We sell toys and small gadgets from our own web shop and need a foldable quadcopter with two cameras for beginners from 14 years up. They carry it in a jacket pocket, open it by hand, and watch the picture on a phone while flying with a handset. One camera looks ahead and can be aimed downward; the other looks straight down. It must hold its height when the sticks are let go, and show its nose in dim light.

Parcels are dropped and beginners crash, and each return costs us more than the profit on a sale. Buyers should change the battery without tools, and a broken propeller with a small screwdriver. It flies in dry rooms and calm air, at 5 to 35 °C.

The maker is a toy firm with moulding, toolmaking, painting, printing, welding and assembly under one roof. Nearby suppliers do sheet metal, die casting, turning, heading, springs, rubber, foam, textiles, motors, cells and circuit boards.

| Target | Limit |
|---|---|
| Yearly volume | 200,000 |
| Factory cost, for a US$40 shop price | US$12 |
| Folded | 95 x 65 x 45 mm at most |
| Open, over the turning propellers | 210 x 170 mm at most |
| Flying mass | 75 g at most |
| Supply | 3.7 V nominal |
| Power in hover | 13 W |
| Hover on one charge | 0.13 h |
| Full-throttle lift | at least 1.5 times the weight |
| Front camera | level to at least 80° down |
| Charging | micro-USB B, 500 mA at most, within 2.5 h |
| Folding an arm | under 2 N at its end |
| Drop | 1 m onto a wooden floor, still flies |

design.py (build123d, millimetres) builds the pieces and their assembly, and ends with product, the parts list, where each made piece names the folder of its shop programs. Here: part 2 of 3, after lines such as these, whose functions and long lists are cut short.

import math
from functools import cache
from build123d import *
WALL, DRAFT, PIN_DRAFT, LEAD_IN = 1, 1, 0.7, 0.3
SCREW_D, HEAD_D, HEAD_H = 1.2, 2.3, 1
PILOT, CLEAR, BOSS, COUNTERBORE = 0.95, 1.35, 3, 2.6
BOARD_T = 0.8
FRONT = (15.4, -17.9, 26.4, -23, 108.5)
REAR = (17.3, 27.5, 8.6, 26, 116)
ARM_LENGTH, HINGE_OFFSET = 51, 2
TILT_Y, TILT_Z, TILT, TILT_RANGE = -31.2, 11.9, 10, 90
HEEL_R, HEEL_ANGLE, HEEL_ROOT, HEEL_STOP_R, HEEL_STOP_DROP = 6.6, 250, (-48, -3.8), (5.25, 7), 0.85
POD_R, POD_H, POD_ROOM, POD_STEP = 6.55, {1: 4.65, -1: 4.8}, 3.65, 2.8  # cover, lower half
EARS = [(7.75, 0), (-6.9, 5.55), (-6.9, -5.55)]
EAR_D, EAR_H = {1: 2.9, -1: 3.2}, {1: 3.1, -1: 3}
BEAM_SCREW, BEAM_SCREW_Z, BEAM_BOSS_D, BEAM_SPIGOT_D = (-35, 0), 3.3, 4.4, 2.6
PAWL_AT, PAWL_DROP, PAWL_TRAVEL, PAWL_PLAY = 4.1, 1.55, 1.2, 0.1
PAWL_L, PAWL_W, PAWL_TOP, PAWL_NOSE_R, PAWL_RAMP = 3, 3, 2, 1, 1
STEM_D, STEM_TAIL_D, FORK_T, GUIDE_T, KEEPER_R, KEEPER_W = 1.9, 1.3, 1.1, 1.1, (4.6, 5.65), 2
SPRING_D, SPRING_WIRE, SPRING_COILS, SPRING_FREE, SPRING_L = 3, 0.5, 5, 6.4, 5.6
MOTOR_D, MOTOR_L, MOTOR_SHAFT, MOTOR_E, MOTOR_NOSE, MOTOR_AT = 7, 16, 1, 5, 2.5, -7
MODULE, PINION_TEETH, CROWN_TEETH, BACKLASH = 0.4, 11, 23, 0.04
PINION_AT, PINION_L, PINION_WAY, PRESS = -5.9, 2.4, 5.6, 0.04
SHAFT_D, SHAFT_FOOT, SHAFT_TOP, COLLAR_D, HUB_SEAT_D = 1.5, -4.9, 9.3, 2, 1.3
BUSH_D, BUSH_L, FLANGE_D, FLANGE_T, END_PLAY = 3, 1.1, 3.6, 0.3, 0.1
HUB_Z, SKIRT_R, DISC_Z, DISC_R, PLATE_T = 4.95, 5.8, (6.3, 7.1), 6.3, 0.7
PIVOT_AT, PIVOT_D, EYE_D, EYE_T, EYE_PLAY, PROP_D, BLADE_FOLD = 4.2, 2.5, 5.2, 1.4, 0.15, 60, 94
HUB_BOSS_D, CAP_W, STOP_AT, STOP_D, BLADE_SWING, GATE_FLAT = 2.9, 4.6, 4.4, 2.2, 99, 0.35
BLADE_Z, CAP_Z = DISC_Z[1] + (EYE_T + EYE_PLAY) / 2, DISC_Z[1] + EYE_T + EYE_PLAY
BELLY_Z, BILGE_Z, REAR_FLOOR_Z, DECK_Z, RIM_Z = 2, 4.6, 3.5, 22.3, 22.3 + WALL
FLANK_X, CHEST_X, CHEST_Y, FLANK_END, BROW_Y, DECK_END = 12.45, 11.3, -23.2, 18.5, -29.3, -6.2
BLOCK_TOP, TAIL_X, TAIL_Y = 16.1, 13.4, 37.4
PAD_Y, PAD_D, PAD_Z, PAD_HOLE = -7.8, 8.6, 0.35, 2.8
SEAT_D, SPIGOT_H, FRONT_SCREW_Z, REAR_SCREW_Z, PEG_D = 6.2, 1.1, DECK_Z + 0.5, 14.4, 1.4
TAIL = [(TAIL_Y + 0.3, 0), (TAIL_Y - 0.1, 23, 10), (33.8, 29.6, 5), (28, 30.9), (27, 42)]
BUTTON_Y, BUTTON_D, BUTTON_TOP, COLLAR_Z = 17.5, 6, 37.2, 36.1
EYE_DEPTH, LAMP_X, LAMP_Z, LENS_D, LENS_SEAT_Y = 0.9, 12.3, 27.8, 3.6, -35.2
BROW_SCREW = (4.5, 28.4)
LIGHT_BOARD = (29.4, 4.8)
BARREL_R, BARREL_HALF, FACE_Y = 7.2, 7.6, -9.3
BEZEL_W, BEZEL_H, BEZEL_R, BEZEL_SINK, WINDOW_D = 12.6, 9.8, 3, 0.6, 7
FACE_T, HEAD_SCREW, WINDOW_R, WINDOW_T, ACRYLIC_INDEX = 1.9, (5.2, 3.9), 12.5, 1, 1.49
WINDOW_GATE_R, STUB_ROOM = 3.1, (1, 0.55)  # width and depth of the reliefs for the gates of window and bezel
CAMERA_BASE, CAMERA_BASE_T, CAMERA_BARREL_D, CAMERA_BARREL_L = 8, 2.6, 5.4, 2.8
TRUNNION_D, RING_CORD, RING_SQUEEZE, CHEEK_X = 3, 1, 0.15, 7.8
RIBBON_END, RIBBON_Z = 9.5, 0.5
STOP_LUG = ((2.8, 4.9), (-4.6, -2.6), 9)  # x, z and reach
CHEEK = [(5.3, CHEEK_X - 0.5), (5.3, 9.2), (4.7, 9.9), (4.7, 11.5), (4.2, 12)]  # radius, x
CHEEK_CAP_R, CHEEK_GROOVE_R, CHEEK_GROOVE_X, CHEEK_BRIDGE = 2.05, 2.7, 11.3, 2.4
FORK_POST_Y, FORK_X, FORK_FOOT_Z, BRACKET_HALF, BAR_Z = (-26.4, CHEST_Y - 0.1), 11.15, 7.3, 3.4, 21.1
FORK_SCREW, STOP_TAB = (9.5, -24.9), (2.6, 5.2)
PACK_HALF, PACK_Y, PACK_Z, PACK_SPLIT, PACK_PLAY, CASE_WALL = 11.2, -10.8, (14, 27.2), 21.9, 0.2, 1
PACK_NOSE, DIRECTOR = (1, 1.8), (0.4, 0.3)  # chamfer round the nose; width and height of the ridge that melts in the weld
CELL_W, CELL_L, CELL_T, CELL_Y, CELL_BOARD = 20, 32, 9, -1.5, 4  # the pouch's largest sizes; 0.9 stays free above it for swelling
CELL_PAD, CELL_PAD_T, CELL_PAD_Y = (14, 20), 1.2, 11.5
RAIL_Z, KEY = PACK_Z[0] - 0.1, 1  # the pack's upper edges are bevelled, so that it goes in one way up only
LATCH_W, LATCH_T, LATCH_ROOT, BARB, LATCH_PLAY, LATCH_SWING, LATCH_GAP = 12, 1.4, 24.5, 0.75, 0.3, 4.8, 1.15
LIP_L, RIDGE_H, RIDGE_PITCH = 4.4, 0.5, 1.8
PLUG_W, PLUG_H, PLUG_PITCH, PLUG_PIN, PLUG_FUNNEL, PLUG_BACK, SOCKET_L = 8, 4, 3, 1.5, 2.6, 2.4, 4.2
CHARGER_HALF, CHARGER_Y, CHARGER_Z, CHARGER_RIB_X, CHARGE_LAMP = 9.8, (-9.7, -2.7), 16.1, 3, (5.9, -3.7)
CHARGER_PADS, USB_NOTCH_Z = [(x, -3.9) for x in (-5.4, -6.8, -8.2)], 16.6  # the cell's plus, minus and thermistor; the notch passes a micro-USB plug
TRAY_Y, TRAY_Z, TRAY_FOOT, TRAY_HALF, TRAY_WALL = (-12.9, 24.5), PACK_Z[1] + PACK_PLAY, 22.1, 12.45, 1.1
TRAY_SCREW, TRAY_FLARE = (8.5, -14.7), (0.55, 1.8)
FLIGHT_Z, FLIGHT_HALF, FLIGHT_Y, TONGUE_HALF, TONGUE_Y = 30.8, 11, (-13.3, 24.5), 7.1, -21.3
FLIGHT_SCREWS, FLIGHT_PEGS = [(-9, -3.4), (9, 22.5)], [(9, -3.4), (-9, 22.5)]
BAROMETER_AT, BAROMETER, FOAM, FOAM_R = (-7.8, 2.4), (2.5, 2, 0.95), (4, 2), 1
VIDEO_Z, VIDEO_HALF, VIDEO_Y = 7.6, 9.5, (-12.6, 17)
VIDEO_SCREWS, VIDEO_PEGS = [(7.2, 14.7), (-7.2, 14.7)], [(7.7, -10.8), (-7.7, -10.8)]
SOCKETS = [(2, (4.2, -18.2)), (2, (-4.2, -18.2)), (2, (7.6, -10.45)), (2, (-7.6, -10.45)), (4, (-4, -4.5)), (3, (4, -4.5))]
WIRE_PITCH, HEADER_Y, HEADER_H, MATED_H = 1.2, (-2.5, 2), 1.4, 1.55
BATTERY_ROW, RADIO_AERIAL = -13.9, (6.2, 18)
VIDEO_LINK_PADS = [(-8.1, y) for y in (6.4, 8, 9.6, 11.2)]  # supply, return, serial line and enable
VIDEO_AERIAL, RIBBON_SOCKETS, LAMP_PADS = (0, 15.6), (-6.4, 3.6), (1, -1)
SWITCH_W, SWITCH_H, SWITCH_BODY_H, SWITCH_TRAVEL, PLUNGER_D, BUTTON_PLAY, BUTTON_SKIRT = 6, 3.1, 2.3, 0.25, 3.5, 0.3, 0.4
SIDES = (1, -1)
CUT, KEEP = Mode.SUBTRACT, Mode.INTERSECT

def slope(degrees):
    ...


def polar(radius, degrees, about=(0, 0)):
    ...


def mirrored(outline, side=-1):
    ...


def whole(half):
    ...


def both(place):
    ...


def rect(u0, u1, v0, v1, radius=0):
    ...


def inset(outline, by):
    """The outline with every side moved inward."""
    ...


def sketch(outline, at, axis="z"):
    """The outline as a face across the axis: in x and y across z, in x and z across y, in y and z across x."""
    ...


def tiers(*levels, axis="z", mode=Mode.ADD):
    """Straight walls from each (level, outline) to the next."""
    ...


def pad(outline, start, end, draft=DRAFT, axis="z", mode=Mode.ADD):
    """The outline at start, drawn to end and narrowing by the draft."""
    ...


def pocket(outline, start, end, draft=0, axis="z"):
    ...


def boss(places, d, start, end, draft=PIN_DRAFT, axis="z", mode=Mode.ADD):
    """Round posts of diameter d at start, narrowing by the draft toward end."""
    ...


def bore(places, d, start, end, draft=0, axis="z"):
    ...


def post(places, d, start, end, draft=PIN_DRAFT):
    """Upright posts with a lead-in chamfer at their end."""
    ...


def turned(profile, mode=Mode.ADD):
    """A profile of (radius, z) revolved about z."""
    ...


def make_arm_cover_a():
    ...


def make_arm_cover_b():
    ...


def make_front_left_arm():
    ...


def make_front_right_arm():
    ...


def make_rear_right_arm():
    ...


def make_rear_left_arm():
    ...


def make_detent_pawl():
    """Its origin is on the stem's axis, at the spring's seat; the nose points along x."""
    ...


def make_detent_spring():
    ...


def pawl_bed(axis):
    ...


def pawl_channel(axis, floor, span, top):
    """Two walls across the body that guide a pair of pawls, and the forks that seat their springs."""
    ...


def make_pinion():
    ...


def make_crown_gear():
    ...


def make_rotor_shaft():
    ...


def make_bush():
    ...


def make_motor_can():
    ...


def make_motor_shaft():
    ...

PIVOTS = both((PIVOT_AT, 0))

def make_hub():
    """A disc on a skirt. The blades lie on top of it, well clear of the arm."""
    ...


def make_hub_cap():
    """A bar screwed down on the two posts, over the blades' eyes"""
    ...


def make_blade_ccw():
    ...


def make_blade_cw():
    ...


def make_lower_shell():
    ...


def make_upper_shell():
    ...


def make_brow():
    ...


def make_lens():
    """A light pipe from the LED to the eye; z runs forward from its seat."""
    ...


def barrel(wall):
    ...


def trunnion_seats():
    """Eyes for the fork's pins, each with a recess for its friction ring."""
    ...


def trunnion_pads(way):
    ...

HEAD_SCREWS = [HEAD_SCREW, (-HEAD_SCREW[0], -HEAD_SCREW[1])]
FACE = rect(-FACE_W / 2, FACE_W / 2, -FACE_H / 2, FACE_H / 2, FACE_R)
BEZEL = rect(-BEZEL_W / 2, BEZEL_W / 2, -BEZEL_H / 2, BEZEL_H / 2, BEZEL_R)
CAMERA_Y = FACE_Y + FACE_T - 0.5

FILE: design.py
def make_camera_front():
    with BuildPart() as front:
        add(barrel(0))
        split(bisect_by=Plane.XZ, keep=Keep.TOP)
        tiers((FACE_Y, inset(FACE, 0.4)), (FACE_Y + 0.4, FACE), (0, inset(FACE, -0.2)), axis="y")
        with BuildPart(mode=CUT):
            add(barrel(WALL))
            pad(inset(FACE, WALL), FACE_Y + FACE_T, 0, -DRAFT, "y")
            with BuildPart(mode=CUT):
                trunnion_pads(-2)
                boss(HEAD_SCREWS, BOSS - 0.2, 0, FACE_Y, -PIN_DRAFT, "y")
                boss([(0, 0)], CAMERA_BARREL_D + 0.2 + 2 * WALL, CAMERA_Y + CAMERA_BARREL_L, FACE_Y, 0, "y")
        trunnion_seats()
        bore(HEAD_SCREWS, PILOT, 0, -3.7, axis="y")
        bore([(0, 0)], CAMERA_BARREL_D + 0.2, 0, FACE_Y, axis="y")
        bore([(0, 0)], WINDOW_D + 0.1, FACE_Y, FACE_Y + 0.9, axis="y")
        with BuildPart(mode=CUT):
            pad(inset(BEZEL, -0.05), FACE_Y, FACE_Y + BEZEL_SINK, 0, "y")
            pocket(inset(BEZEL, WALL + 0.05), FACE_Y, FACE_Y + BEZEL_SINK, axis="y")
        # Reliefs for the gate stubs behind the window and the bezel, which goes in either way round
        half, depth = STUB_ROOM[0] / 2, STUB_ROOM[1]
        pocket(rect(0, WINDOW_D / 2, -half, half), FACE_Y, FACE_Y + 0.9 + depth, axis="y")
        for side in SIDES:
            pocket(mirrored(rect(BEZEL_W / 2 - WALL - 0.05, BEZEL_W / 2 + 0.05, -half, half), side), FACE_Y, FACE_Y + BEZEL_SINK + depth, axis="y")
    return front.part


def make_camera_back():
    (x0, x1), (z0, z1), reach = STOP_LUG
    with BuildPart() as back:
        add(barrel(0))
        split(bisect_by=Plane.XZ, keep=Keep.BOTTOM)
        pad(rect(x0, x1, z0, z1), 4, reach, PIN_DRAFT, "y")
        with BuildPart(mode=CUT):
            add(barrel(WALL))
            with BuildPart(mode=CUT):
                trunnion_pads(2)
                boss(HEAD_SCREWS, COUNTERBORE + 2 * WALL, 0, 8, -PIN_DRAFT, "y")
        trunnion_seats()
        bore(HEAD_SCREWS, CLEAR, 0, 8, axis="y")
        bore(HEAD_SCREWS, COUNTERBORE, 2, 8, -PIN_DRAFT, "y")
        pocket(rect(-RIBBON_END / 2 - 0.1, RIBBON_END / 2 + 0.1, RIBBON_Z - 0.55, RIBBON_Z + 0.55, 0.3), 5, 8, axis="y")  # passes the ribbon's wide end
    return back.part


def make_bezel():
    with BuildPart() as bezel:
        tiers((0, BEZEL), (0.9, BEZEL), (1.1, inset(BEZEL, 0.15)))
        pocket(inset(BEZEL, WALL), 0, 1.1)
    return bezel.part


def make_window():
    """A shell without optical power: its inner radius is the outer one less what the acrylic's thickness asks."""
    r, seat, inner = WINDOW_D / 2, CAMERA_BARREL_D / 2 + 0.1, WINDOW_R - WINDOW_T * (1 - 1 / ACRYLIC_INDEX)
    crown = WINDOW_T + WINDOW_R - math.sqrt(WINDOW_R ** 2 - r ** 2)
    edge = crown - WINDOW_T - inner + math.sqrt(inner ** 2 - seat ** 2)
    with BuildPart() as window:
        with BuildSketch(Plane.XZ):
            with BuildLine():
                TangentArc((0, crown - WINDOW_T), (seat, edge), tangent=(1, 0))
                Polyline((seat, edge), (seat, 0), (r, 0), (r, WINDOW_T))
                TangentArc((0, crown), (r, WINDOW_T), tangent=(1, 0))
                Line((0, crown), (0, crown - WINDOW_T))
            make_face()
        revolve()
    return window.part


def make_camera_fork():
    (y0, y1), pivot = FORK_POST_Y, Axis((0, TILT_Y, TILT_Z), (1, 0, 0))
    with BuildPart() as fork:
        # The left cheek, drafted both ways from the pivot's height
        revolve(sketch([(CHEEK[0][1], TILT_Y), *[(x, TILT_Y - r) for r, x in CHEEK], (CHEEK[-1][1], TILT_Y)], TILT_Z), pivot)
        bracket = [(CHEEK_X - 0.5, TILT_Y), (11.6, TILT_Y), (11.6, y0 - 0.2), (FORK_X - 0.3, y0 + 0.8), (CHEEK_X - 0.5, y0 + 0.8)]
        tiers((TILT_Z - BRACKET_HALF, inset(bracket, 0.07)), (TILT_Z, bracket), (TILT_Z + BRACKET_HALF, inset(bracket, 0.07)))
        pad(whole([(CHEEK_X + 9 * slope(PIN_DRAFT), TILT_Z - 9), (CHEEK_X, TILT_Z), (CHEEK_X + 9 * slope(PIN_DRAFT), TILT_Z + 9)]), -40, -20, 0, "y", CUT)
        pad([(CHEEK[-1][1] - 0.1, TILT_Z - 6), (CHEEK[-1][1] - 0.02, TILT_Z), (CHEEK[-1][1] - 0.1, TILT_Z + 6), (13, TILT_Z + 6), (13, TILT_Z - 6)], -40, -20, 0, "y", CUT)
        with BuildPart(mode=CUT):  # the groove round the cap, bridged at the back
            boss([(TILT_Y, TILT_Z)], 2 * CHEEK_GROOVE_R, CHEEK_GROOVE_X, 13, 0, "x")
            pocket(rect(TILT_Y, y0, TILT_Z - CHEEK_BRIDGE / 2, TILT_Z + CHEEK_BRIDGE / 2), CHEEK_GROOVE_X, 13, axis="x")
        boss([(TILT_Y, TILT_Z)], 2 * CHEEK_CAP_R, CHEEK_GROOVE_X, CHEEK[-1][1] + 0.2, 5, "x")
        boss([(TILT_Y, TILT_Z)], TRUNNION_D, CHEEK_X + 0.2, CHEEK_X - 2.2, 0, "x")
        tiers(*[(z, rect(CHEEK_X - 0.07 + (DECK_Z - z) * slope(PIN_DRAFT), FORK_X - by, y0 + by, y1 - by)) for z, by in ((FORK_FOOT_Z, 0.07), (TILT_Z, 0), (DECK_Z, 0.11))])
        mirror(about=Plane.YZ)
        # The bar under the deck, with the tab that stops the head looking straight down
        stop = TILT_Y - STOP_LUG[1][1]
        pad(rect(-CHEEK_X - 0.5, CHEEK_X + 0.5, y0 + 0.2, y1 - 0.2), BAR_Z, DECK_Z, 0)
        pad(rect(*STOP_TAB, stop - 1.1, y0 + 0.5), BAR_Z, DECK_Z, 0)
        pad(rect(*STOP_TAB, stop - 1.1, stop), BAR_Z, BAR_Z - 1.2, 0)
        bore(both(FORK_SCREW), PILOT, DECK_Z, DECK_Z - 3.7)
    return fork.part


def make_camera():
    """A bought camera module, looking along z."""
    half = CAMERA_BASE / 2
    with BuildPart() as camera:
        pad(whole([(half - 1, -half), (half, 1 - half), (half, half - 1), (half - 1, half)]), -CAMERA_BARREL_L, -CAMERA_BARREL_L - CAMERA_BASE_T, 0)
        turned([(0, -0.3), (0.8, -0.3), (1.6, 0), (CAMERA_BARREL_D / 2, 0), (CAMERA_BARREL_D / 2, -CAMERA_BARREL_L), (0, -CAMERA_BARREL_L)])
    return camera.part


def make_ring():
    with BuildPart() as ring:
        Torus((TRUNNION_D + RING_CORD) / 2, RING_CORD / 2)
    return ring.part


def make_screw(length):
    with BuildPart() as screw:
        turned([(0, -length), (0.1, -length), (SCREW_D / 2, 0.96 - length), (SCREW_D / 2, 0), (HEAD_D / 2, 0), (HEAD_D / 2, 0.58), (0.75, HEAD_H), (0, HEAD_H)])
        with BuildSketch(Plane.XY.offset(HEAD_H)):
            Rectangle(1.3, 0.3)
            Rectangle(0.3, 1.3)
        extrude(amount=-0.5, mode=CUT)
    return screw.part


# Battery pack

PACK_PLAN = whole([(PACK_HALF - PACK_NOSE[0], PACK_Y), (PACK_HALF, PACK_Y + PACK_NOSE[1]), (PACK_HALF, TAIL_Y + 0.2, 1.2)])
PACK_PEGS, PACK_FLOOR = both((PACK_HALF - 2, 33.4)), PACK_Z[0] + CASE_WALL
SILL_Y = TAIL_Y + 0.3 - 0.4 * PACK_Z[0] / TAIL[1][1] - WALL
LATCH_TIP = TAIL_Y + LIP_L


@cache
def pack_body(wall):
    """The case, drafted both ways from its seam; its nose is chamfered all round, and its tail follows the upper shell's."""
    plan, (low, high), (rise, run) = inset(PACK_PLAN, wall), PACK_Z, PACK_NOSE
    with BuildPart() as body:
        tiers((low + wall, inset(plan, 0.08)), (PACK_SPLIT, plan), (high - 1.1 * wall, inset(plan, 0.08)))
        pocket([(TAIL_Y + 0.2 - wall, PACK_SPLIT + 0.5), (TAIL_Y - 2.6 - 1.1 * wall, high), (45, high), (45, PACK_SPLIT + 0.5)], -15, 15, axis="x")
        bevel = [(PACK_HALF + 1, low - 1), (PACK_HALF + 1, high - KEY - 1.1), (PACK_HALF - KEY - 1.1, high + 1)]
        pad(inset(whole(bevel), wall), PACK_Y - 1, 45, 0, "y", KEEP)
        nose = [(PACK_Y - run, low + 2 * rise), (PACK_Y + 2 * run, low - rise), (50, low - rise), (50, high + rise), (PACK_Y + 2 * run, high + rise), (PACK_Y - run, high - 2 * rise)]
        pad(inset(nose, wall), -15, 15, 0, "x", KEEP)
    return body.part


def pack_half(side):
    """One half of the case, with the notch for the two sockets."""
    add(pack_body(0))
    add(pack_body(CASE_WALL), mode=CUT)
    split(bisect_by=Plane.XY.offset(PACK_SPLIT), keep=Keep.TOP if side > 0 else Keep.BOTTOM)
    pocket(rect(-PLUG_W / 2 - 0.05, PLUG_W / 2 + 0.05, PACK_Y - 1, PACK_Y + 1.5), PACK_SPLIT + PLUG_H / 2 if side > 0 else USB_NOTCH_Z, PACK_SPLIT, -PIN_DRAFT)


def grip_ridges(face, way):
    """Two ridges across the end of a lip, steep toward the body."""
    for k in range(2):
        end = LATCH_TIP - k * RIDGE_PITCH
        pad([(end, face), (end - 0.3, face + way * RIDGE_H), (end - 1, face + way * RIDGE_H), (end - 1.05, face)], -LATCH_W / 2, LATCH_W / 2, 0, "x")


def make_battery_base():
    low, top, catch = PACK_Z[0], PACK_Z[0] + LATCH_T, SILL_Y - LATCH_PLAY
    with BuildPart() as base:
        pack_half(-1)
        boss(PACK_PEGS, BOSS + 0.2, PACK_SPLIT, PACK_FLOOR, -PIN_DRAFT)
        post(PACK_PEGS, 1.2, PACK_SPLIT, PACK_SPLIT + 1.2, 2)
        # The charge board's bed, and the wall that takes the push of the USB plug
        for x in (-CHARGER_RIB_X, CHARGER_RIB_X):
            pad(rect(x - CASE_WALL / 2, x + CASE_WALL / 2, PACK_Y + PACK_NOSE[1], CHARGER_Y[1] + 0.5), PACK_FLOOR - 0.1, CHARGER_Z, 0)
        pad(rect(-PLUG_W / 2, PLUG_W / 2, CHARGER_Y[1] + 0.05, CHARGER_Y[1] + 0.05 + CASE_WALL), PACK_FLOOR, CHARGER_Z + BOARD_T, 0)
        # The latch: a tongue on a thick band of the floor, with a barb and a lip. Its upright meets the lid before the tongue nears the cell
        pad([(LATCH_ROOT - 2.8, PACK_FLOOR), (LATCH_ROOT - 2, top), (LATCH_ROOT, top), (LATCH_ROOT + 0.05, PACK_FLOOR)], 0.5 - PACK_HALF, PACK_HALF - 0.5, 0, "x")
        pocket(rect(-LATCH_W / 2 - 1, LATCH_W / 2 + 1, LATCH_ROOT, 45), low - 1, PACK_SPLIT, -PIN_DRAFT)
        pad([(LATCH_ROOT - 0.5, low), (catch - 2.3, low), (catch - 0.4, low - BARB), (catch, low - BARB), (catch, low), (LATCH_TIP, low), (LATCH_TIP, top), (LATCH_ROOT - 0.5, top)], -LATCH_W / 2, LATCH_W / 2, 0, "x")
        pad(rect(-LATCH_W / 2, LATCH_W / 2, TAIL_Y - 0.4, TAIL_Y + 0.7), top, PACK_SPLIT - LATCH_GAP, PIN_DRAFT)
        grip_ridges(low, -1)
    return base.part


@cache
def make_battery_lid():
    back, side_wall = PACK_Y + SOCKET_L + 0.05, PACK_HALF - CASE_WALL
    with BuildPart() as lid:
        pack_half(1)
        with BuildPart():
            boss(PACK_PEGS, BOSS + 0.2, PACK_SPLIT, PACK_Z[1], -PIN_DRAFT)
            pad(rect(-PLUG_W / 2, PLUG_W / 2, back, back + CASE_WALL), PACK_SPLIT + 1, PACK_Z[1], -PIN_DRAFT)  # behind the socket
            for side in SIDES:
                pad(mirrored(rect(side_wall - 1.3, PACK_HALF, back - 1, back + 2), side), PACK_SPLIT, PACK_Z[1], -PIN_DRAFT)
            add(pack_body(CASE_WALL / 2), mode=KEEP)
        for side in SIDES:  # tongues that locate the nose in the base
            pad(mirrored(rect(side_wall - 1.3, side_wall - 0.05, back - 1, back + 2), side), PACK_SPLIT, PACK_SPLIT - 1.2, 3)
        bore(PACK_PEGS, 1.3, PACK_SPLIT, PACK_SPLIT + 2.2)
        bore([CHARGE_LAMP], 1.4, PACK_SPLIT, PACK_Z[1])
        pad(rect(-LATCH_W / 2, LATCH_W / 2, TAIL_Y - 0.5, LATCH_TIP), PACK_SPLIT, PACK_SPLIT + LATCH_T, 0)  # the lip that a finger pinches against the latch
        grip_ridges(PACK_SPLIT + LATCH_T, 1)
    return lid.part


def battery_lid_blank():
    """The lid as moulded, with the energy director along its seam and, inside that, the trap that its melt fills."""
    (width, height), middle, inner = DIRECTOR, inset(PACK_PLAN, CASE_WALL / 2 - 0.1), inset(PACK_PLAN, CASE_WALL)
    trap = math.sqrt(width * height)
    with BuildPart() as seams:
        for side in SIDES:
            pad(mirrored(rect(LATCH_W / 2 + 1.5, 15, PACK_Y - 1, 45), side), PACK_SPLIT - 1, PACK_SPLIT + 1, 0)
    with BuildPart() as lid:
        add(make_battery_lid())
        with BuildPart(mode=CUT):
            tiers((PACK_SPLIT, inset(inner, -trap)), (PACK_SPLIT + trap, inner))
            pocket(inner, PACK_SPLIT, PACK_SPLIT + trap)
            add(seams.part, mode=KEEP)
        with BuildPart():
            tiers((PACK_SPLIT, inset(middle, -width / 2)), (PACK_SPLIT - height, inset(middle, -0.01)))
            tiers((PACK_SPLIT, inset(middle, width / 2)), (PACK_SPLIT - height, inset(middle, 0.01)), mode=CUT)
            add(seams.part, mode=KEEP)
    return lid.part


def make_cell():
    """The pouch cell; its protection board is taped to the front end."""
    with BuildPart() as cell:
        pad(rect(-CELL_W / 2, CELL_W / 2, 0, CELL_T, 2), CELL_BOARD, CELL_L, 0, "y")
        pad(rect(1 - CELL_W / 2, CELL_W / 2 - 1, 0.8, CELL_T - 0.8, 1), 0, CELL_BOARD, 0, "y")
    return cell.part


def make_cell_pad():
    with BuildPart() as tape:
        with BuildSketch():
            RectangleRounded(*CELL_PAD, FOAM_R)
        extrude(amount=CELL_PAD_T)
    return tape.part


PLUG_PINS = both((PLUG_PITCH / 2, 0))


def make_battery_socket():
    """Its funnels catch the plug's pins 1 mm off centre."""
    with BuildPart() as socket:
        pad(rect(-PLUG_W / 2, PLUG_W / 2, -PLUG_H / 2, PLUG_H / 2), 0, SOCKET_L, 0, "y")
        pad(rect(-PLUG_W / 2 - 0.9, PLUG_W / 2 + 0.9, -PLUG_H / 2, PLUG_H / 2), CASE_WALL + 0.1, SOCKET_L, 0, "y")
        bore(PLUG_PINS, PLUG_PIN + 0.06, 0, SOCKET_L - 0.4, axis="y")
        bore(PLUG_PINS, PLUG_FUNNEL, 0, 1, 30, "y")
    return socket.part


def make_battery_plug():
    """Its origin is the middle of the groove that the tray's wall holds."""
    groove = TRAY_WALL / 2 + 0.12
    with BuildPart() as plug:
        pad(rect(-PLUG_W / 2 - 0.9, PLUG_W / 2 + 0.9, -PLUG_H / 2, PLUG_H / 2), -PLUG_BACK, TRAY_GAP, 0, "y")
        for side in SIDES:
            pocket(mirrored(rect(PLUG_W / 2, PLUG_W, -groove, groove), side), -PLUG_H, PLUG_H)
        pocket(rect(-PLUG_W, PLUG_W, -groove, groove), PLUG_H / 2 - 0.5, PLUG_H)
        boss(PLUG_PINS, PLUG_PIN, TRAY_GAP, TRAY_GAP + 2.8, 0, "y")
        boss(PLUG_PINS, PLUG_PIN, TRAY_GAP + 2.8, TRAY_GAP + 3.6, 30, "y")
    return plug.part


# Tray, boards, plugs and button

PLUG_Y = TRAY_Y[0] + TRAY_WALL / 2
TRAY_GAP = PACK_Y - PLUG_Y


def make_board_tray():
    roof, (front, back), (flare, run) = TRAY_Z + TRAY_WALL, TRAY_Y, TRAY_FLARE
    y, half, reach, inner = FRONT[1], PAWL_W / 2 + PAWL_PLAY + GUIDE_T, FRONT[0] - HEEL_STOP_R[0], TRAY_HALF - WALL
    with BuildPart() as tray:
        pad(rect(-TRAY_HALF, TRAY_HALF, front, back), RIM_Z, roof, PIN_DRAFT)
        pocket(rect(-inner, inner, front + TRAY_WALL, 30), RIM_Z, TRAY_Z, PIN_DRAFT)
        pad(rect(-6.6, 6.6, front, front + TRAY_WALL), RIM_Z, PACK_SPLIT - 1.5, 0)
        pocket(rect(-PLUG_W / 2 - 0.03, PLUG_W / 2 + 0.03, front - 1, front + 2), PACK_SPLIT + PLUG_H / 2 - 0.5, 15, -PIN_DRAFT)
        for side in SIDES:
            pad(mirrored([(PACK_HALF - KEY + 0.1, TRAY_Z), (PACK_HALF + 0.4, TRAY_Z), (PACK_HALF + 0.4, TRAY_Z - KEY - 0.3)], side), front + TRAY_WALL, back - run, 0, "y")
            pad(mirrored(rect(TRAY_SCREW[0] - 0.6, TRAY_SCREW[0] + 0.6, front + 0.5, PACK_Y - 0.1), side), RIM_Z, TRAY_Z + 0.1, 0)  # takes a hard push off the plug
            pad(mirrored(rect(TRAY_SCREW[0] - 1.65, reach, y + half - GUIDE_T, front + 0.5), side), TRAY_FOOT, FRONT[2] - HEEL_STOP_DROP, 0)
        # The roof flares up at its mouth
        pad([(back - run - 0.5, roof), (back - 0.5, roof + flare), (back - 0.08, roof + flare), (back - 0.07, roof)], -inner - 0.5, inner + 0.5, 0, "x")
        pocket([(back - run, TRAY_Z), (back, TRAY_Z + flare), (back, TRAY_Z)], 0.1 - inner, inner - 0.1, axis="x")
        # The front pawls' channel
        with BuildPart():
            pawl_channel(FRONT, pawl_bed(FRONT), (y - half + 0.1, y + half - 0.1), FRONT[2])
            pad(rect(-reach, reach, y - half, y + half), pawl_bed(FRONT), TRAY_FOOT, 0)
        bore(both(TRAY_SCREW), CLEAR, TRAY_FOOT, FRONT[2])
        boss(FLIGHT_SCREWS + FLIGHT_PEGS, BOSS, roof, FLIGHT_Z, 2)
        bore(FLIGHT_SCREWS, PILOT, TRAY_Z, FLIGHT_Z)
        post(FLIGHT_PEGS, PEG_D, FLIGHT_Z, FLIGHT_Z + 1.3, 2)
    return tray.part


BOARD_HOLE = 1.5
FLIGHT_OUTLINE = whole([(TONGUE_HALF, TONGUE_Y, 0.5), (TONGUE_HALF, FLIGHT_Y[0], 0.5), (FLIGHT_HALF, FLIGHT_Y[0], 1), (FLIGHT_HALF, FLIGHT_Y[1], 1.5)])
CHARGER_OUTLINE = rect(-CHARGER_HALF, CHARGER_HALF, *CHARGER_Y, 1)
VIDEO_OUTLINE = rect(-VIDEO_HALF, VIDEO_HALF, *VIDEO_Y, 1.5)
LIGHT_OUTLINE = rect(-LIGHT_BOARD[0] / 2, LIGHT_BOARD[0] / 2, -LIGHT_BOARD[1] / 2, LIGHT_BOARD[1] / 2, 1.5)
LIGHT_HOLES = both((BROW_SCREW[0], 0))


def board(outline, holes=()):
    with BuildPart() as laminate:
        pad(outline, 0, BOARD_T, 0)
        if holes:
            bore(holes, BOARD_HOLE, 0, BOARD_T)
    return laminate.part


def make_flight_board():
    return board(FLIGHT_OUTLINE, FLIGHT_SCREWS + FLIGHT_PEGS)


def make_video_board():
    return board(VIDEO_OUTLINE, VIDEO_SCREWS + VIDEO_PEGS)


def make_light_board():
    return board(LIGHT_OUTLINE, LIGHT_HOLES)


def make_charge_board():
    return board(CHARGER_OUTLINE)


def plug_plan(poles):
    """A wire plug from above, keyed by one cut corner; its wires leave toward -y."""
    half, (front, back) = poles * WIRE_PITCH / 2 + 0.4, HEADER_Y
    return [(-half, front + 0.4), (half, front + 0.4), (half, back - 0.7), (0.6 - half, back - 0.7), (-half, back - 1.3)]


def make_wire_socket(poles):
    half = poles * WIRE_PITCH / 2
    with BuildPart() as socket:
        pad(rect(-half - 0.9, half + 0.9, *HEADER_Y), 0, HEADER_H, 0)
        pocket(inset(plug_plan(poles), 0.01), 0.3, HEADER_H)
        pocket(rect(-half, half, HEADER_Y[0], 0), 0.6, HEADER_H)
    return socket.part


def make_wire_plug(poles):
    with BuildPart() as plug:
        tiers((0.3, inset(plug_plan(poles), 0.2)), (0.5, plug_plan(poles)), (MATED_H, plug_plan(poles)))
    return plug.part


def make_barometer():
    with BuildPart() as sensor:
        Box(*BAROMETER, align=(Align.CENTER, Align.CENTER, Align.MIN))
    return sensor.part


def make_barometer_foam():
    with BuildPart() as foam:
        with BuildSketch():
            RectangleRounded(FOAM[0], FOAM[0], FOAM_R)
        extrude(amount=FOAM[1])
    return foam.part


def make_switch_body():
    with BuildPart() as switch:
        pad(rect(-SWITCH_W / 2, SWITCH_W / 2, -SWITCH_W / 2, SWITCH_W / 2), 0, SWITCH_BODY_H, 0)
        for y in (-2.25, 2.25):
            pad(rect(-4.5, 4.5, y - 0.35, y + 0.35), 0, 0.3, 0)
        bore([(0, 0)], PLUNGER_D + 0.2, SWITCH_BODY_H - 0.8 - SWITCH_TRAVEL, SWITCH_BODY_H)
    return switch.part


def make_switch_plunger():
    with BuildPart() as plunger:
        boss([(0, 0)], PLUNGER_D, SWITCH_BODY_H - 0.8, SWITCH_H, 0)
    return plunger.part

def make_power_button():
    """Its skirt centres it on the switch's plunger; its top lies just under the roof."""
    r, foot, socket = BUTTON_D / 2, FLIGHT_Z + BOARD_T + SWITCH_H, PLUNGER_D / 2 + 0.1
    with BuildPart() as button:
        turned([(0, foot), (socket, foot), (socket + 0.15, foot - BUTTON_SKIRT), (r + 0.9, foot - BUTTON_SKIRT), (r + 0.9, COLLAR_Z - BUTTON_PLAY), (r, COLLAR_Z - BUTTON_PLAY), (r - 0.04, BUTTON_TOP, 0.5), (r - 0.9, BUTTON_TOP), (0, BUTTON_TOP - 0.3)])
    return button.part


# Places. Diagonal arms are of one hand: hand 1 folds counter-clockwise, and its propeller turns that way too,
# so that the propeller's drag presses the arm against its open stop.

ARMS = [("front left", FRONT, 1, 0), ("front right", FRONT, -1, 90), ("rear left", REAR, 1, 90), ("rear right", REAR, -1, 0)]  # name, axis, side, bearing of the blades
HEAD = Pos(0, TILT_Y, TILT_Z) * Rot(TILT, 0, 0)
UP, DOWN, FORWARD, BACKWARD = Rot(0, 0, 0), Rot(180, 0, 0), Rot(90, 0, 0), Rot(-90, 0, 0)
MOTOR = Pos(MOTOR_AT, 0, 0) * Rot(0, 90, 0)
PINION = Pos(PINION_AT, 0, 0) * Rot(0, 90, 0) * Rot(0, 0, 180)


def hand(k):
    _, axis, side, _ = ARMS[k]
    return side if axis == FRONT else -side


def heading(k):
    _, axis, side, _ = ARMS[k]
    return axis[3] if side > 0 else 180 - axis[3]


def pod(k):
    _, axis, side, _ = ARMS[k]
    return Pos(side * axis[0], axis[1], axis[2]) * Rot(0, 0, heading(k)) * Pos(ARM_LENGTH, -hand(k) * HINGE_OFFSET, 0)


def rotor(k):
    return pod(k) * Rot(0, 0, ARMS[k][3] - heading(k))


def blade_place(k, turn):
    return rotor(k) * Rot(0, 0, turn) * Pos(PIVOT_AT, 0, BLADE_Z)


def pawl_place(k):
    _, axis, side, _ = ARMS[k]
    return Rot(0, 0, 90 - 90 * side) * Pos(axis[0] - PAWL_AT - PAWL_L, side * axis[1], axis[2] - PAWL_DROP)


def point(place, *at):
    return [round(v, 3) for v in (place * Pos(*at)).position]


def way(place, *along):
    return [round(b - a, 4) for a, b in zip(place.position, (place * Pos(*along)).position)]


# Cables

def lead(d, finish, points):
    """A cable through (body, point) pairs; at each point it heads from the one before toward the next."""
    spots = [Vector(at) for _, at in points]
    runs = [(b - a).normalized() for a, b in zip(spots, spots[1:])]
    ways = [(a + b).normalized() for a, b in zip([runs[0], *runs], [*runs, runs[-1]])]
    return {"d": d, "finish": finish, "through": [[body, list(at), [round(v, 3) for v in to]] for (body, at), to in zip(points, ways)]}


def fixed(*points):
    return [("body", at) for at in points]


def into_plug(socket, pole):
    """The last stretch of a lead, into its plug on the flight board."""
    poles, (x, y) = SOCKETS[socket]
    return [(x + (pole - (poles - 1) / 2) * WIRE_PITCH, y + HEADER_Y[0] + back, FLIGHT_Z + BOARD_T + 1) for back in (-0.8, 0.4)]


def motor_lead(k, pole):
    """From the motor's cap along the arm, round the hinge's sleeve and to its plug. A loop in the body pays out the 6 mm that a fold takes."""
    name, axis, side, _ = ARMS[k]
    lift, apart = 0.32 - 0.64 * pole, side * (0.7 * pole - 0.35)
    in_arm = [(MOTOR_AT - MOTOR_L + 0.4, 0, 3 * lift), (-25.5, 0, 3 * lift), (-30, -1.9, lift), (BEAM_SCREW[0], -2.85, lift), (-41, -2.3, lift), (-46, -1.5, lift), (-50.6, -1.1, lift)]
    points = [(f"{name} arm", point(pod(k), u, hand(k) * v, w)) for u, v, w in in_arm]
    points += fixed(point(pod(k), -52.6, hand(k) * -1.3, lift), point(pod(k), -54.6, hand(k) * -2.2, lift))
    z, x = axis[2] + lift, abs(SOCKETS[k][1][0]) + apart
    if axis == FRONT:
        inside = [(8.6, -22.6, z + 0.1), (x + 3.1, -25, z + 0.6), (x + 1.6, -26.2, 28.9), (x + 0.3, -25.4, 31), (x, -23.4, 32.2)]
    else:
        run = 5.9 + apart
        inside = [(10.5, 30.9, z), (9.2, 32.7, z + 0.4), (7.2, 33.1, z + 1.4), (run - 0.3, 31, 11.2 + lift), (run, 24, 12.6), (run, 16, 13.1), (run, -13, 13.1), (run, -18.8, 14.8), (run + 0.4, -21.2, 19.5),
                  (run + 0.6, -21.3, 25), (x - 0.4, -19.9, 28.8), (x + 0.4, -17.6, 30.8), (x + 0.3, -15.4, 32.2)]
    return lead(0.6, (("red", "blue"), ("white", "black"))[hand(k) > 0][pole] + " plastic", points + fixed(*mirrored(inside, side), *into_plug(k, pole)))


def battery_leads(pole):
    x, colour = PLUG_PITCH * (pole - 0.5), ("red", "black")[pole] + " plastic"
    return [lead(1.6, colour, fixed((x, BATTERY_ROW, PACK_SPLIT + PLUG_H / 2), (x, BATTERY_ROW, FLIGHT_Z))),
            lead(1.6, colour, [("battery", (x, y, PACK_SPLIT)) for y in (PACK_Y + SOCKET_L, CELL_Y)])]


def charge_lead(k):
    (x, y), top = CHARGER_PADS[k], CHARGER_Z + BOARD_T
    return lead(0.5, ("red", "black", "white")[k] + " plastic", [("battery", at) for at in ((x, y, top), (x, y, top + 1.2), (x, y + 0.7, top + 2.8), (x, CELL_Y, top + 3.6))])


def link_lead(k):
    (x0, y0), top, (x, y, z) = VIDEO_LINK_PADS[k], VIDEO_Z + BOARD_T, into_plug(4, k)[-1]
    run, over, high = -4.6 + 0.55 * k, -1.8 + 0.55 * k, 10.7 + 0.5 * k
    return lead(0.5, ("red", "black", "yellow", "green")[k] + " plastic", fixed(
        (x0, y0, top), (x0, y0 - 0.2, top + 1), (x0, y0 - 1.6, high - 0.2), (x0 + 0.8, y0 - 4.5, high), (run, -12, 12.1), (run, -18.8, 15.2), (run, -21.4, 20), (run + 0.8, -21.8, 25),
        (over, -22.6, 30.6), (over, -21, 33.4), (over, -17, 34), ((over + x) / 2, -12, 33.8), (x + 0.8, y - 2.1, z + 0.4), (x + 0.1, y - 0.7, z), (x, y, z)))


def lamp_lead(k):
    x0, over, end = LAMP_PADS[k], 1.2 - 0.6 * k, into_plug(5, 2 - k)
    return lead(0.5, ("red", "black")[k] + " plastic", fixed(
        (x0, BROW_Y, BROW_SCREW[1]), (x0, BROW_Y + 2, BROW_SCREW[1]), (over, -24.4, 30.4), (over, -21.4, 33.3), (over, -17, 34), ((over + end[0][0]) / 2, -12, 33.6), *end))


def cables():
    top, sensor = FLIGHT_Z + BOARD_T, CAMERA_BARREL_L + CAMERA_BASE_T - 0.2
    in_head = [(CAMERA_Y + sensor, -CAMERA_BASE / 2), (-1.6, -5.2), (0.6, -5), (2.6, -1.6), (4.8, RIBBON_Z - 0.1), (7.3, RIBBON_Z)]
    loop = [(0, *polar(r, a, (TILT_Y, TILT_Z))) for r, a in ((9.2, 27), (11.8, 34), (14.4, 29), (15.4, 14))]
    # The belly camera's ribbon runs aft under its socket and turns into it, long enough to be plugged in before the video board is lowered
    mouth_y, level = RIBBON_SOCKETS[1] + 3.75, VIDEO_Z - 0.8
    belly = [(PAD_Y + CAMERA_BASE / 2, PAD_Z + WALL + sensor), (-2.4, 6.2), (0.2, 4.1), (2.2, 3.55), (4, 3.5), (mouth_y + 1.6, 3.5), (mouth_y + 3, 3.55), (mouth_y + 4.6, 5.15), (mouth_y + 3, level), (mouth_y + 2, level), (mouth_y - 1, level)]
    return [
        *[motor_lead(k, pole) for k in range(4) for pole in (0, 1)],
        *battery_leads(0), *battery_leads(1), *[charge_lead(k) for k in range(3)], *[link_lead(k) for k in range(4)], lamp_lead(0), lamp_lead(1),
        lead(0.3, "#c8781e plastic", [*[("camera", point(HEAD, 0, y, z)) for y, z in in_head], *fixed(*loop, (0, -15.6, 11.4), (0, -13.4, VIDEO_Z + 1.7), (0, RIBBON_SOCKETS[0] - 2.5, VIDEO_Z + 1.6))]),
        lead(0.3, "#c8781e plastic", fixed(*[(0, y, z) for y, z in belly])),
        lead(0.5, "black plastic", fixed((*RADIO_AERIAL, top), (*RADIO_AERIAL, top + 0.8), (6.6, 16.8, top + 2.4), (7.5, 12, top + 3), (7.5, -10, top + 3))),
        lead(0.8, "grey plastic", fixed((*VIDEO_AERIAL, VIDEO_Z + BOARD_T), (0, 15.8, VIDEO_Z + 2), (0, 17.4, 11.5), (0, 21, 12), (0, 31.5, 11.8), (3, 34.7, 11.8), (10.5, 34.9, 11.8)))]


if __name__ == "__main__":
    four, two = range(4), (0, 180)
    cover_a, cover_b, blade_cw, blade_ccw = make_arm_cover_a(), make_arm_cover_b(), make_blade_cw(), make_blade_ccw()
    can, motor_shaft, pinion, crown, shaft, bush = make_motor_can(), make_motor_shaft(), make_pinion(), make_crown_gear(), make_rotor_shaft(), make_bush()
    hub, cap, lens, ring, camera = make_hub(), make_hub_cap(), make_lens(), make_ring(), make_camera()
    pawl, spring, motor_socket, motor_plug = make_detent_pawl(), make_detent_spring(), make_wire_socket(2), make_wire_plug(2)
    screw, flight_top = {length: make_screw(length) for length in (4, 5, 6, 8)}, FLIGHT_Z + BOARD_T
    headers = [Pos(*at, flight_top) for _, at in SOCKETS]
    assembly = Compound(children=[
        Location() * make_lower_shell(),  # Lower shell-1
        Location() * make_upper_shell(),  # Upper shell-1
        Location() * make_brow(),  # Brow-1
        *[Pos(side * LAMP_X, LENS_SEAT_Y, LAMP_Z) * FORWARD * lens for side in SIDES],  # Headlight lens
        Pos(0, BROW_Y, BROW_SCREW[1]) * FORWARD * make_light_board(),  # Light board-1
        Location() * make_camera_fork(),  # Camera fork-1
        *[Pos(side * (CHEEK_X - (RING_CORD - RING_SQUEEZE) / 2), TILT_Y, TILT_Z) * Rot(0, 90, 0) * ring for side in SIDES],  # Friction ring
        HEAD * make_camera_front(),  # Camera front-1
        HEAD * make_camera_back(),  # Camera back-1
        HEAD * Pos(0, FACE_Y + BEZEL_SINK, 0) * FORWARD * make_bezel(),  # Bezel-1
        HEAD * Pos(0, FACE_Y + 0.9, 0) * FORWARD * make_window(),  # Camera window-1
        HEAD * Pos(0, CAMERA_Y, 0) * FORWARD * camera,  # Camera module-1
        Pos(0, PAD_Y, PAD_Z + WALL + 0.1) * DOWN * camera,  # Camera module-2
        Pos(0, 0, VIDEO_Z) * make_video_board(),  # Video board-1
        Location() * make_board_tray(),  # Board tray-1
        Pos(0, PLUG_Y, PACK_SPLIT) * make_battery_plug(),  # Battery plug-1
        Pos(0, 0, FLIGHT_Z) * make_flight_board(),  # Flight board-1
        *[headers[k] * motor_socket for k in four],  # Motor socket
        *[headers[k] * motor_plug for k in four],  # Motor plug
        headers[4] * make_wire_socket(4),  # Link socket-1
        headers[4] * make_wire_plug(4),  # Link plug-1
        headers[5] * make_wire_socket(3),  # Lamp socket-1
        headers[5] * make_wire_plug(3),  # Lamp plug-1
        Pos(*BAROMETER_AT, flight_top) * make_barometer(),  # Barometer-1
        Pos(*BAROMETER_AT, flight_top + BAROMETER[2]) * make_barometer_foam(),  # Barometer foam-1
        Pos(0, BUTTON_Y, flight_top) * make_switch_body(),  # Switch body-1
        Pos(0, BUTTON_Y, flight_top) * make_switch_plunger(),  # Switch plunger-1
        Pos(0, BUTTON_Y, 0) * make_power_button(),  # Power button-1
        Location() * make_battery_base(),  # Battery base-1
        Location() * make_battery_lid(),  # Battery lid-1
        Pos(0, CELL_PAD_Y, PACK_FLOOR) * make_cell_pad(),  # Cell pad-1
        Pos(0, CELL_Y, PACK_FLOOR + CELL_PAD_T) * make_cell(),  # Cell-1
        Pos(0, 0, CHARGER_Z) * make_charge_board(),  # Charge board-1
        Pos(0, PACK_Y, PACK_SPLIT) * make_battery_socket(),  # Battery socket-1
        pod(0) * make_front_left_arm(),  # Front left arm-1
        pod(1) * make_front_right_arm(),  # Front right arm-1
        pod(2) * make_rear_left_arm(),  # Rear left arm-1
        pod(3) * make_rear_right_arm(),  # Rear right arm-1
        *[pod(k) * cover_a for k in (0, 3)],  # Arm cover A
        *[pod(k) * cover_b for k in (1, 2)],  # Arm cover B
        *[pawl_place(k) * pawl for k in four],  # Detent pawl
        *[pawl_place(k) * Rot(0, -90, 0) * spring for k in four],  # Detent spring
        *[pod(k) * MOTOR * can for k in four],  # Motor can
        *[pod(k) * MOTOR * motor_shaft for k in four],  # Motor shaft
        *[pod(k) * PINION * pinion for k in four],  # Pinion
        *[pod(k) * crown for k in four],  # Crown gear
        *[pod(k) * shaft for k in four],  # Rotor shaft
        *[pod(k) * turn * Pos(0, 0, POD_ROOM) * bush for k in four for turn in (DOWN, UP)],  # Bush
        *[rotor(k) * hub for k in four],  # Hub
        *[rotor(k) * cap for k in four],  # Hub cap
        *[blade_place(k, turn) * blade_cw for k in (1, 2) for turn in two],  # Blade CW
        *[blade_place(k, turn) * blade_ccw for k in (0, 3) for turn in two],  # Blade CCW
        *[rotor(k) * Pos(*at, CAP_Z + PLATE_T) * screw[4] for k in four for at in PIVOTS],  # Blade screw
        *[pod(k) * Pos(*at, -EAR_H[-1]) * DOWN * screw[6] for k in four for at in EARS],  # Arm screw
        *[pod(k) * Pos(*BEAM_SCREW, BEAM_SCREW_Z) * screw[6] for k in four],  # Arm screw
        *[Pos(*at, FRONT_SCREW_Z) * DOWN * screw[8] for at in both(FRONT[:2])],  # Hinge screw
        *[Pos(*at, REAR_SCREW_Z) * screw[8] for at in both(REAR[:2])],  # Hinge screw
        *[HEAD * Pos(x, 2, z) * BACKWARD * screw[5] for x, z in HEAD_SCREWS],  # Head screw
        *[Pos(x, BROW_Y + WALL + 0.1, z) * BACKWARD * screw[5] for x, z in both(BROW_SCREW)],  # Brow screw
        *[Pos(*at, RIM_Z) * screw[4] for at in both(FORK_SCREW)],  # Frame screw
        *[Pos(*at, FRONT[2] - HEEL_STOP_DROP) * screw[6] for at in both(TRAY_SCREW)],  # Tray screw
        *[Pos(*at, VIDEO_Z + BOARD_T) * screw[4] for at in VIDEO_SCREWS],  # Board screw
        *[Pos(*at, flight_top) * screw[4] for at in FLIGHT_SCREWS],  # Board screw
    ])

    def made(name, material, finish, **more):
        return {name: {"folder": name.lower().replace(" ", "_"), "material": material, "finish": finish, **more}}

    def bought(name, what, material, finish, grams, **more):
        return {name: {"bought": what, "material": material, "finish": finish, "grams": grams, **more}}

    def copies(name, *numbers):
        return [f"{name}-{n}" for n in numbers]

    def put(names, side=None, travel=None):
        step = {"put": [names] if isinstance(names, str) else names}
        return step | ({"from": side, "travel": travel} if side else {})

    CHARCOAL, ABOVE, BELOW, AHEAD, BEHIND = "#4a4547 plastic", [0, 0, 1], [0, 0, -1], [0, -1, 0], [0, 1, 0]
    MOTOR_NAME, SWITCH_NAME = "coreless motor 7 x 16, knurled shaft 1, 3.7 V, 65000 rpm, 0.5 ohm", "tactile switch 6 x 6 x 3.1, surface mount, 2.6 N"
    RATIO = CROWN_TEETH / PINION_TEETH
    pieces = {}
    for name in ("Lower shell", "Upper shell", "Brow", "Camera fork", "Camera front", "Camera back", "Board tray", "Power button", "Battery base", "Battery lid",
                 "Front left arm", "Front right arm", "Rear left arm", "Rear right arm", "Arm cover A", "Arm cover B"):
        pieces |= made(name, "ABS", CHARCOAL)
    for entry in (
        made("Bezel", "ABS", "#e4e4e6 paint"), made("Headlight lens", "acrylic", "clear"), made("Camera window", "acrylic", "clear"),
        made("Pinion", "acetal (POM)", "white plastic"), made("Crown gear", "PA6", "white plastic"), made("Rotor shaft", "cold-heading steel C10C", "nickel"),
        made("Hub", "PA6", CHARCOAL), made("Hub cap", "PA6", CHARCOAL), made("Blade CW", "PP", CHARCOAL), made("Blade CCW", "PP", CHARCOAL),
        made("Flight board", "FR4", "green"), made("Video board", "FR4", "green"), made("Light board", "FR4", "green"), made("Charge board", "FR4", "green"),
        made("Detent pawl", "acetal (POM)", "black plastic"), made("Detent spring", "spring steel", "steel"),
        made("Barometer foam", "foam", "black foam"), made("Cell pad", "foam", "black foam"),
        bought("Motor can", MOTOR_NAME, "steel, nickel plated", "nickel", 2.7), bought("Motor shaft", MOTOR_NAME, "stainless steel", "steel", 0.15),
        bought("Bush", f"flanged sintered bronze bush {SHAFT_D} x {BUSH_D} x {BUSH_L + FLANGE_T:g}, oiled", "sintered bronze", "bronze", 0.055),
        bought("Camera module", "camera module OV2640 8 x 8 with JPEG encoder, lens, regulators and ribbon necked to 4, 3.3 V 0.14 W", "plastic, glass and silicon", "black plastic", 0.4),
        bought("Cell", "lithium polymer pouch cell 902030, 3.7 V, 500 mAh, 30 C, with 25 A protection board and thermistor", "cell in aluminium foil", "aluminium", 11.5),
        bought("Battery plug", "two-pole battery plug, 3 mm pitch, 15 A", "nylon and plated brass", "black plastic", 0.3),
        bought("Battery socket", "two-pole battery socket, 3 mm pitch, 15 A", "nylon and plated brass", "black plastic", 0.3),
        *[bought(f"{name} {kind}", f"Molex Pico-EZmate {kind}, {poles} poles, 1.2 mm pitch, 3 A", "nylon and plated bronze", "black plastic", 0.01 + 0.005 * poles)
          for name, poles in (("Motor", 2), ("Link", 4), ("Lamp", 3)) for kind in ("socket", "plug")],
        bought("Barometer", "barometric sensor chip BMP280, 3 V", "silicon under a steel lid", "steel", 0.01),
        bought("Switch body", SWITCH_NAME, "pa6", "black plastic", 0.25), bought("Switch plunger", SWITCH_NAME, "pom", "grey plastic", 0.025),
        {"Friction ring": {"bought": f"ORING {TRUNNION_D}x{RING_CORD}"}},
        {name: {"bought": f"TAPPING 1.2x{length}", "finish": "nickel"} for name, length in
         (("Board screw", 4), ("Frame screw", 4), ("Blade screw", 4), ("Head screw", 5), ("Brow screw", 5), ("Arm screw", 6), ("Tray screw", 6), ("Hinge screw", 8))},
    ):
        pieces |= entry
    pieces["Battery lid"]["set"] = True

    bodies = {"body": ["Lower shell-1"],
              "camera": ["Camera front-1", "Camera back-1", "Bezel-1", "Camera window-1", "Camera module-1", *copies("Head screw", 1, 2)],
              "battery": ["Battery base-1", "Battery lid-1", "Cell pad-1", "Cell-1", "Charge board-1", "Battery socket-1"],
              "button": ["Power button-1"], "plunger": ["Switch plunger-1"]}
    joins = [["Headlight lens-1", "Brow-1", "glue"], ["Headlight lens-2", "Brow-1", "glue"], ["Bezel-1", "Camera front-1", "glue"], ["Camera window-1", "Camera front-1", "glue"],
             ["Camera module-1", "Camera front-1", "glue"], ["Camera module-2", "Lower shell-1", "glue"], ["Battery plug-1", "Board tray-1", "glue"],
             ["Barometer-1", "Flight board-1", "solder"], ["Switch body-1", "Flight board-1", "solder"], ["Cell pad-1", "Battery base-1", "glue"], ["Cell-1", "Cell pad-1", "glue"],
             ["Barometer foam-1", "Barometer-1", "glue"],  # the foam drapes over the sensor and sticks by its rim to the board, clear of the vent
             ["Charge board-1", "Battery base-1", "glue"], ["Battery socket-1", "Battery lid-1", "glue"],
             ["Battery lid-1", "Battery base-1", "weld"]]  # ultrasonic
    sockets, plugs = ([*copies(f"Motor {kind}", 1, 2, 3, 4), f"Link {kind}-1", f"Lamp {kind}-1"] for kind in ("socket", "plug"))
    for socket, plug in zip(sockets, plugs):
        joins += [[socket, "Flight board-1", "solder"], [plug, socket, "press"]]
    joints = [{"name": "camera tilt", "type": "hinge", "on": "body", "moves": "camera", "at": [0, TILT_Y, TILT_Z], "axis": [1, 0, 0], "range": [-TILT, TILT_RANGE - TILT], "holds_by": ["Friction ring-1", "Camera front-1"]},
              {"name": "battery", "type": "slide", "on": "body", "moves": "battery", "at": [0, 0, PACK_SPLIT], "axis": BEHIND, "range": [0, 50], "comes_out": True,
               "after": {"battery latch": LATCH_SWING}, "holds_by": ["Battery base-1", "Upper shell-1"]},
              {"name": "power button", "type": "slide", "on": "body", "moves": "button", "at": [0, BUTTON_Y, BUTTON_TOP], "axis": BELOW, "range": [-BUTTON_PLAY, SWITCH_TRAVEL]},
              {"name": "power switch", "type": "slide", "on": "body", "moves": "plunger", "at": [0, BUTTON_Y, flight_top], "axis": BELOW, "range": [0, SWITCH_TRAVEL],
               "holds_by": ["Switch plunger-1", "Switch body-1"]}]
    stops = [{"joint": "camera tilt", "at": -TILT, "between": ["Camera back-1", "Lower shell-1"]}, {"joint": "camera tilt", "at": TILT_RANGE - TILT, "between": ["Camera back-1", "Camera fork-1"]},
             {"joint": "battery", "at": 0, "between": ["Battery socket-1", "Battery plug-1"]},
             {"joint": "power button", "at": -BUTTON_PLAY, "between": ["Power button-1", "Upper shell-1"]},
             {"joint": "power button", "at": SWITCH_TRAVEL, "between": ["Power button-1", "Switch plunger-1"]}]  # the plunger has bottomed in its switch
    limbs = [{"name": "battery latch", "of": "Battery base-1", "box": [[-LATCH_W / 2 - 0.5, LATCH_ROOT + 0.1, PACK_Z[0] - 1], [LATCH_W / 2 + 0.5, LATCH_TIP + 1, PACK_SPLIT]],
              "at": [0, LATCH_ROOT + 0.1, PACK_Z[0] + LATCH_T / 2], "axis": [1, 0, 0], "range": [0, LATCH_SWING]}]
    followers = [{"joint": "power switch", "between": ["Switch plunger-1", "Power button-1"], "toward": -1}]
    couples, drives, springs, arm_steps, stowed = [], [], [], [], {}

    for k, (name, axis, side, bearing) in enumerate(ARMS):
        stowed[k] = {f"{name} rotor": (heading(k) + 90 - bearing + hand(k) * (3 if axis == FRONT else 8)) % 360, f"{name} blade 1": BLADE_FOLD, f"{name} blade 2": -BLADE_FOLD}

    for k, (name, axis, side, _) in enumerate(ARMS):
        n, second = k + 1, axis == REAR
        lower, cover = f"{name.capitalize()} arm-1", f"Arm cover {'A' if hand(k) > 0 else 'B'}-{1 + second}"
        blades = copies("Blade CCW" if hand(k) > 0 else "Blade CW", 1 + 2 * second, 2 + 2 * second)
        bushes, ear_screws, blade_screws = copies("Bush", 2 * n - 1, 2 * n), copies("Arm screw", 3 * n - 2, 3 * n - 1, 3 * n), copies("Blade screw", 2 * n - 1, 2 * n)
        motor, spindle, wheel, small, rod, disc, lid, catch, coil = (f"{piece}-{n}" for piece in
                                                                     ("Motor can", "Motor shaft", "Crown gear", "Pinion", "Rotor shaft", "Hub", "Hub cap", "Detent pawl", "Detent spring"))
        beam_screw = f"Arm screw-{4 * len(EARS) + n}"
        bodies |= {f"{name} arm": [lower, cover, motor, *bushes, *ear_screws, beam_screw], f"{name} motor": [spindle, small], f"{name} rotor": [rod, wheel, disc, lid, *blade_screws],
                   f"{name} blade 1": blades[:1], f"{name} blade 2": blades[1:], f"{name} pawl": [catch]}
        # Gear, hub and pinion sit on knurls; each bush is also shut in by its flange
        joins += [[bushes[0], lower, "press"], [bushes[1], cover, "press"], [small, spindle, "press"], [wheel, rod, "press"], [disc, rod, "press"], [motor, lower, "glue"]]
        # A front arm folds after the rear arm of its side, and every arm after its blades.
        # The pawl presses the open arm on its stop with 21 mN m and lets it go at about 55, 1.1 N at the pod.
        first = stowed[k] | ({} if second else stowed[k + 2] | {f"{ARMS[k + 2][0]} fold": REAR[4]})
        joints += [
            {"name": f"{name} fold", "type": "hinge", "on": "body", "moves": f"{name} arm", "at": [side * axis[0], *axis[1:3]], "axis": [0, 0, hand(k)], "range": [0, axis[4]], "after": first, "holds_by": [catch, lower]},
            {"name": f"{name} pawl", "type": "slide", "on": "body", "moves": f"{name} pawl", "at": point(pawl_place(k), 0, 0, 0), "axis": [-side, 0, 0], "range": [0, PAWL_TRAVEL]},
            {"name": f"{name} rotor", "type": "hinge", "on": f"{name} arm", "moves": f"{name} rotor", "at": point(pod(k), 0, 0, 0), "axis": ABOVE},
            {"name": f"{name} motor", "type": "hinge", "on": f"{name} arm", "moves": f"{name} motor", "at": point(pod(k), MOTOR_AT, 0, 0), "axis": way(pod(k), 1, 0, 0)},
            *[{"name": f"{name} blade {b + 1}", "type": "hinge", "on": f"{name} rotor", "moves": f"{name} blade {b + 1}", "at": point(blade_place(k, turn), 0, 0, 0), "axis": ABOVE,
               "range": [-BLADE_SWING, BLADE_SWING], "holds_by": "load"} for b, turn in enumerate(two)]]
        stops += [{"joint": f"{name} fold", "at": 0, "between": [lower, "Lower shell-1"]},
                  {"joint": f"{name} fold", "at": axis[4], "between": [lower, "Lower shell-1" if second else "Upper shell-1"]},
                  {"joint": f"{name} pawl", "at": 0, "between": [catch, lower]},
                  {"joint": f"{name} pawl", "at": PAWL_TRAVEL, "between": [catch, "Lower shell-1" if second else "Board tray-1"]},
                  *[{"joint": f"{name} blade {b + 1}", "at": end * BLADE_SWING, "between": [blade, disc]} for b, blade in enumerate(blades) for end in SIDES]]
        couples.append({"follows": f"{name} motor", "drive": f"{name} rotor", "ratio": RATIO, "between": [small, wheel]})
        # 0.535 mN m an amp at the motor, through the crown gear at 85%: at 3.7 V it takes 2.1 A at full throttle and 5.6 A stalled.
        # A propeller lifts 16 g in hover at 15,000 rpm and 28 g at 19,900 rpm, 1.75 times its share of the weight.
        drives.append({"joint": f"{name} rotor", "by": [motor, spindle], "rated": 0.0018, "peak": 0.0052, "speed": 119000})
        followers.append({"joint": f"{name} pawl", "between": [catch, lower], "toward": -1})
        springs.append({"copy": coil, "from": [f"{name} pawl", point(pawl_place(k), 0, 0, 0)], "to": ["body", point(pawl_place(k), -SPRING_L, 0, 0)]})
        arm_steps += [
            {"group": f"{name} drive", "steps": [put([motor, spindle]), put(small, way(pod(k), 1, 0, 0), 6)]},
            {"group": f"{name} spindle", "steps": [put(rod), put(wheel, ABOVE, 10)]},
            {"group": f"{name} cover", "steps": [put(cover), put(bushes[1], BELOW, 8)]},
            {"group": name, "steps": [put(lower), put(bushes[0], ABOVE, 8), put(f"@{name} drive", ABOVE, 10), put(f"@{name} spindle", ABOVE, 12), put(f"@{name} cover", ABOVE, 12), put(ear_screws, BELOW, 8),
                                      put(beam_screw, ABOVE, 8), put(disc, ABOVE, 6), put(blades, ABOVE, 6), put(lid, ABOVE, 5), put(blade_screws, ABOVE, 5)]},
            {"group": f"{name} detent", "steps": [put(catch), put(coil, [-side, 0, 0], 8)]}]

    lens_way, back_way = way(HEAD, 0, -1, 0), way(HEAD, 0, 1, 0)
    order = [
        *arm_steps,
        {"group": "face", "steps": [put("Camera front-1"), put("Camera module-1", back_way, 10), put("Camera window-1", lens_way, 4), put("Bezel-1", lens_way, 4)]},
        {"group": "gimbal", "steps": [put("Camera fork-1"), put("Friction ring-1", [-1, 0, 0], 4), put("Friction ring-2", [1, 0, 0], 4),
                                      put("Camera back-1", back_way, 12), put("@face", lens_way, 10), put(copies("Head screw", 1, 2), back_way, 12)]},
        {"group": "brow", "steps": [put("Brow-1"), put(copies("Headlight lens", 1, 2), BEHIND, 12), put("Light board-1", BEHIND, 5)]},
        {"group": "controller", "steps": [put("Flight board-1"), put(sockets, ABOVE, 5), put(["Switch body-1", "Switch plunger-1"], ABOVE, 5), put("Barometer-1", ABOVE, 5), put("Barometer foam-1", ABOVE, 5)]},
        # The battery plug's two leads are soldered into the flight board on the bench; every other lead is plugged in from above
        {"group": "tray", "steps": [put("Board tray-1"), put("Battery plug-1", BELOW, 8), put("@front left detent", ABOVE, 8), put("@front right detent", ABOVE, 8),
                                    put("@controller", ABOVE, 8), put(copies("Board screw", 3, 4), ABOVE, 8)]},
        {"group": "top", "steps": [put("Battery lid-1"), put("Battery socket-1", BELOW, 8)]},
        {"group": "pack", "steps": [put("Battery base-1"), put("Charge board-1", ABOVE, 10), put("Cell pad-1", ABOVE, 10), put("Cell-1", ABOVE, 10), put("@top", ABOVE, 8)]},
        put("Lower shell-1"), put("@gimbal", AHEAD, 15), put(copies("Frame screw", 1, 2), ABOVE, 10), put("@brow", AHEAD, 10), put(copies("Brow screw", 1, 2), BEHIND, 8),
        put("Camera module-2", ABOVE, 30), put("Video board-1", ABOVE, 25), put(copies("Board screw", 1, 2), ABOVE, 25),
        put("@rear left detent", ABOVE, 12), put("@rear right detent", ABOVE, 12), put("@rear left", ABOVE, 30), put("@rear right", ABOVE, 30),
        put("@tray", ABOVE, 15), put(copies("Tray screw", 1, 2), ABOVE, 14), put("@front left", ABOVE, 30), put("@front right", ABOVE, 30), put(plugs, ABOVE, 5),
        put("Power button-1", ABOVE, 6), put("Upper shell-1", ABOVE, 35), put(copies("Hinge screw", 1, 2), BELOW, 10), put(copies("Hinge screw", 3, 4), ABOVE, 10), put("@pack", BEHIND, 52)]

    def folds(numbers, shut):
        return {f"{ARMS[k][0]} fold": ARMS[k][1][4] * shut for k in numbers}

    def spin(turns):
        return {f"{name} rotor": hand(k) * 360 * turns for k, (name, *_) in enumerate(ARMS)}

    all_stowed = stowed[0] | stowed[1] | stowed[2] | stowed[3]
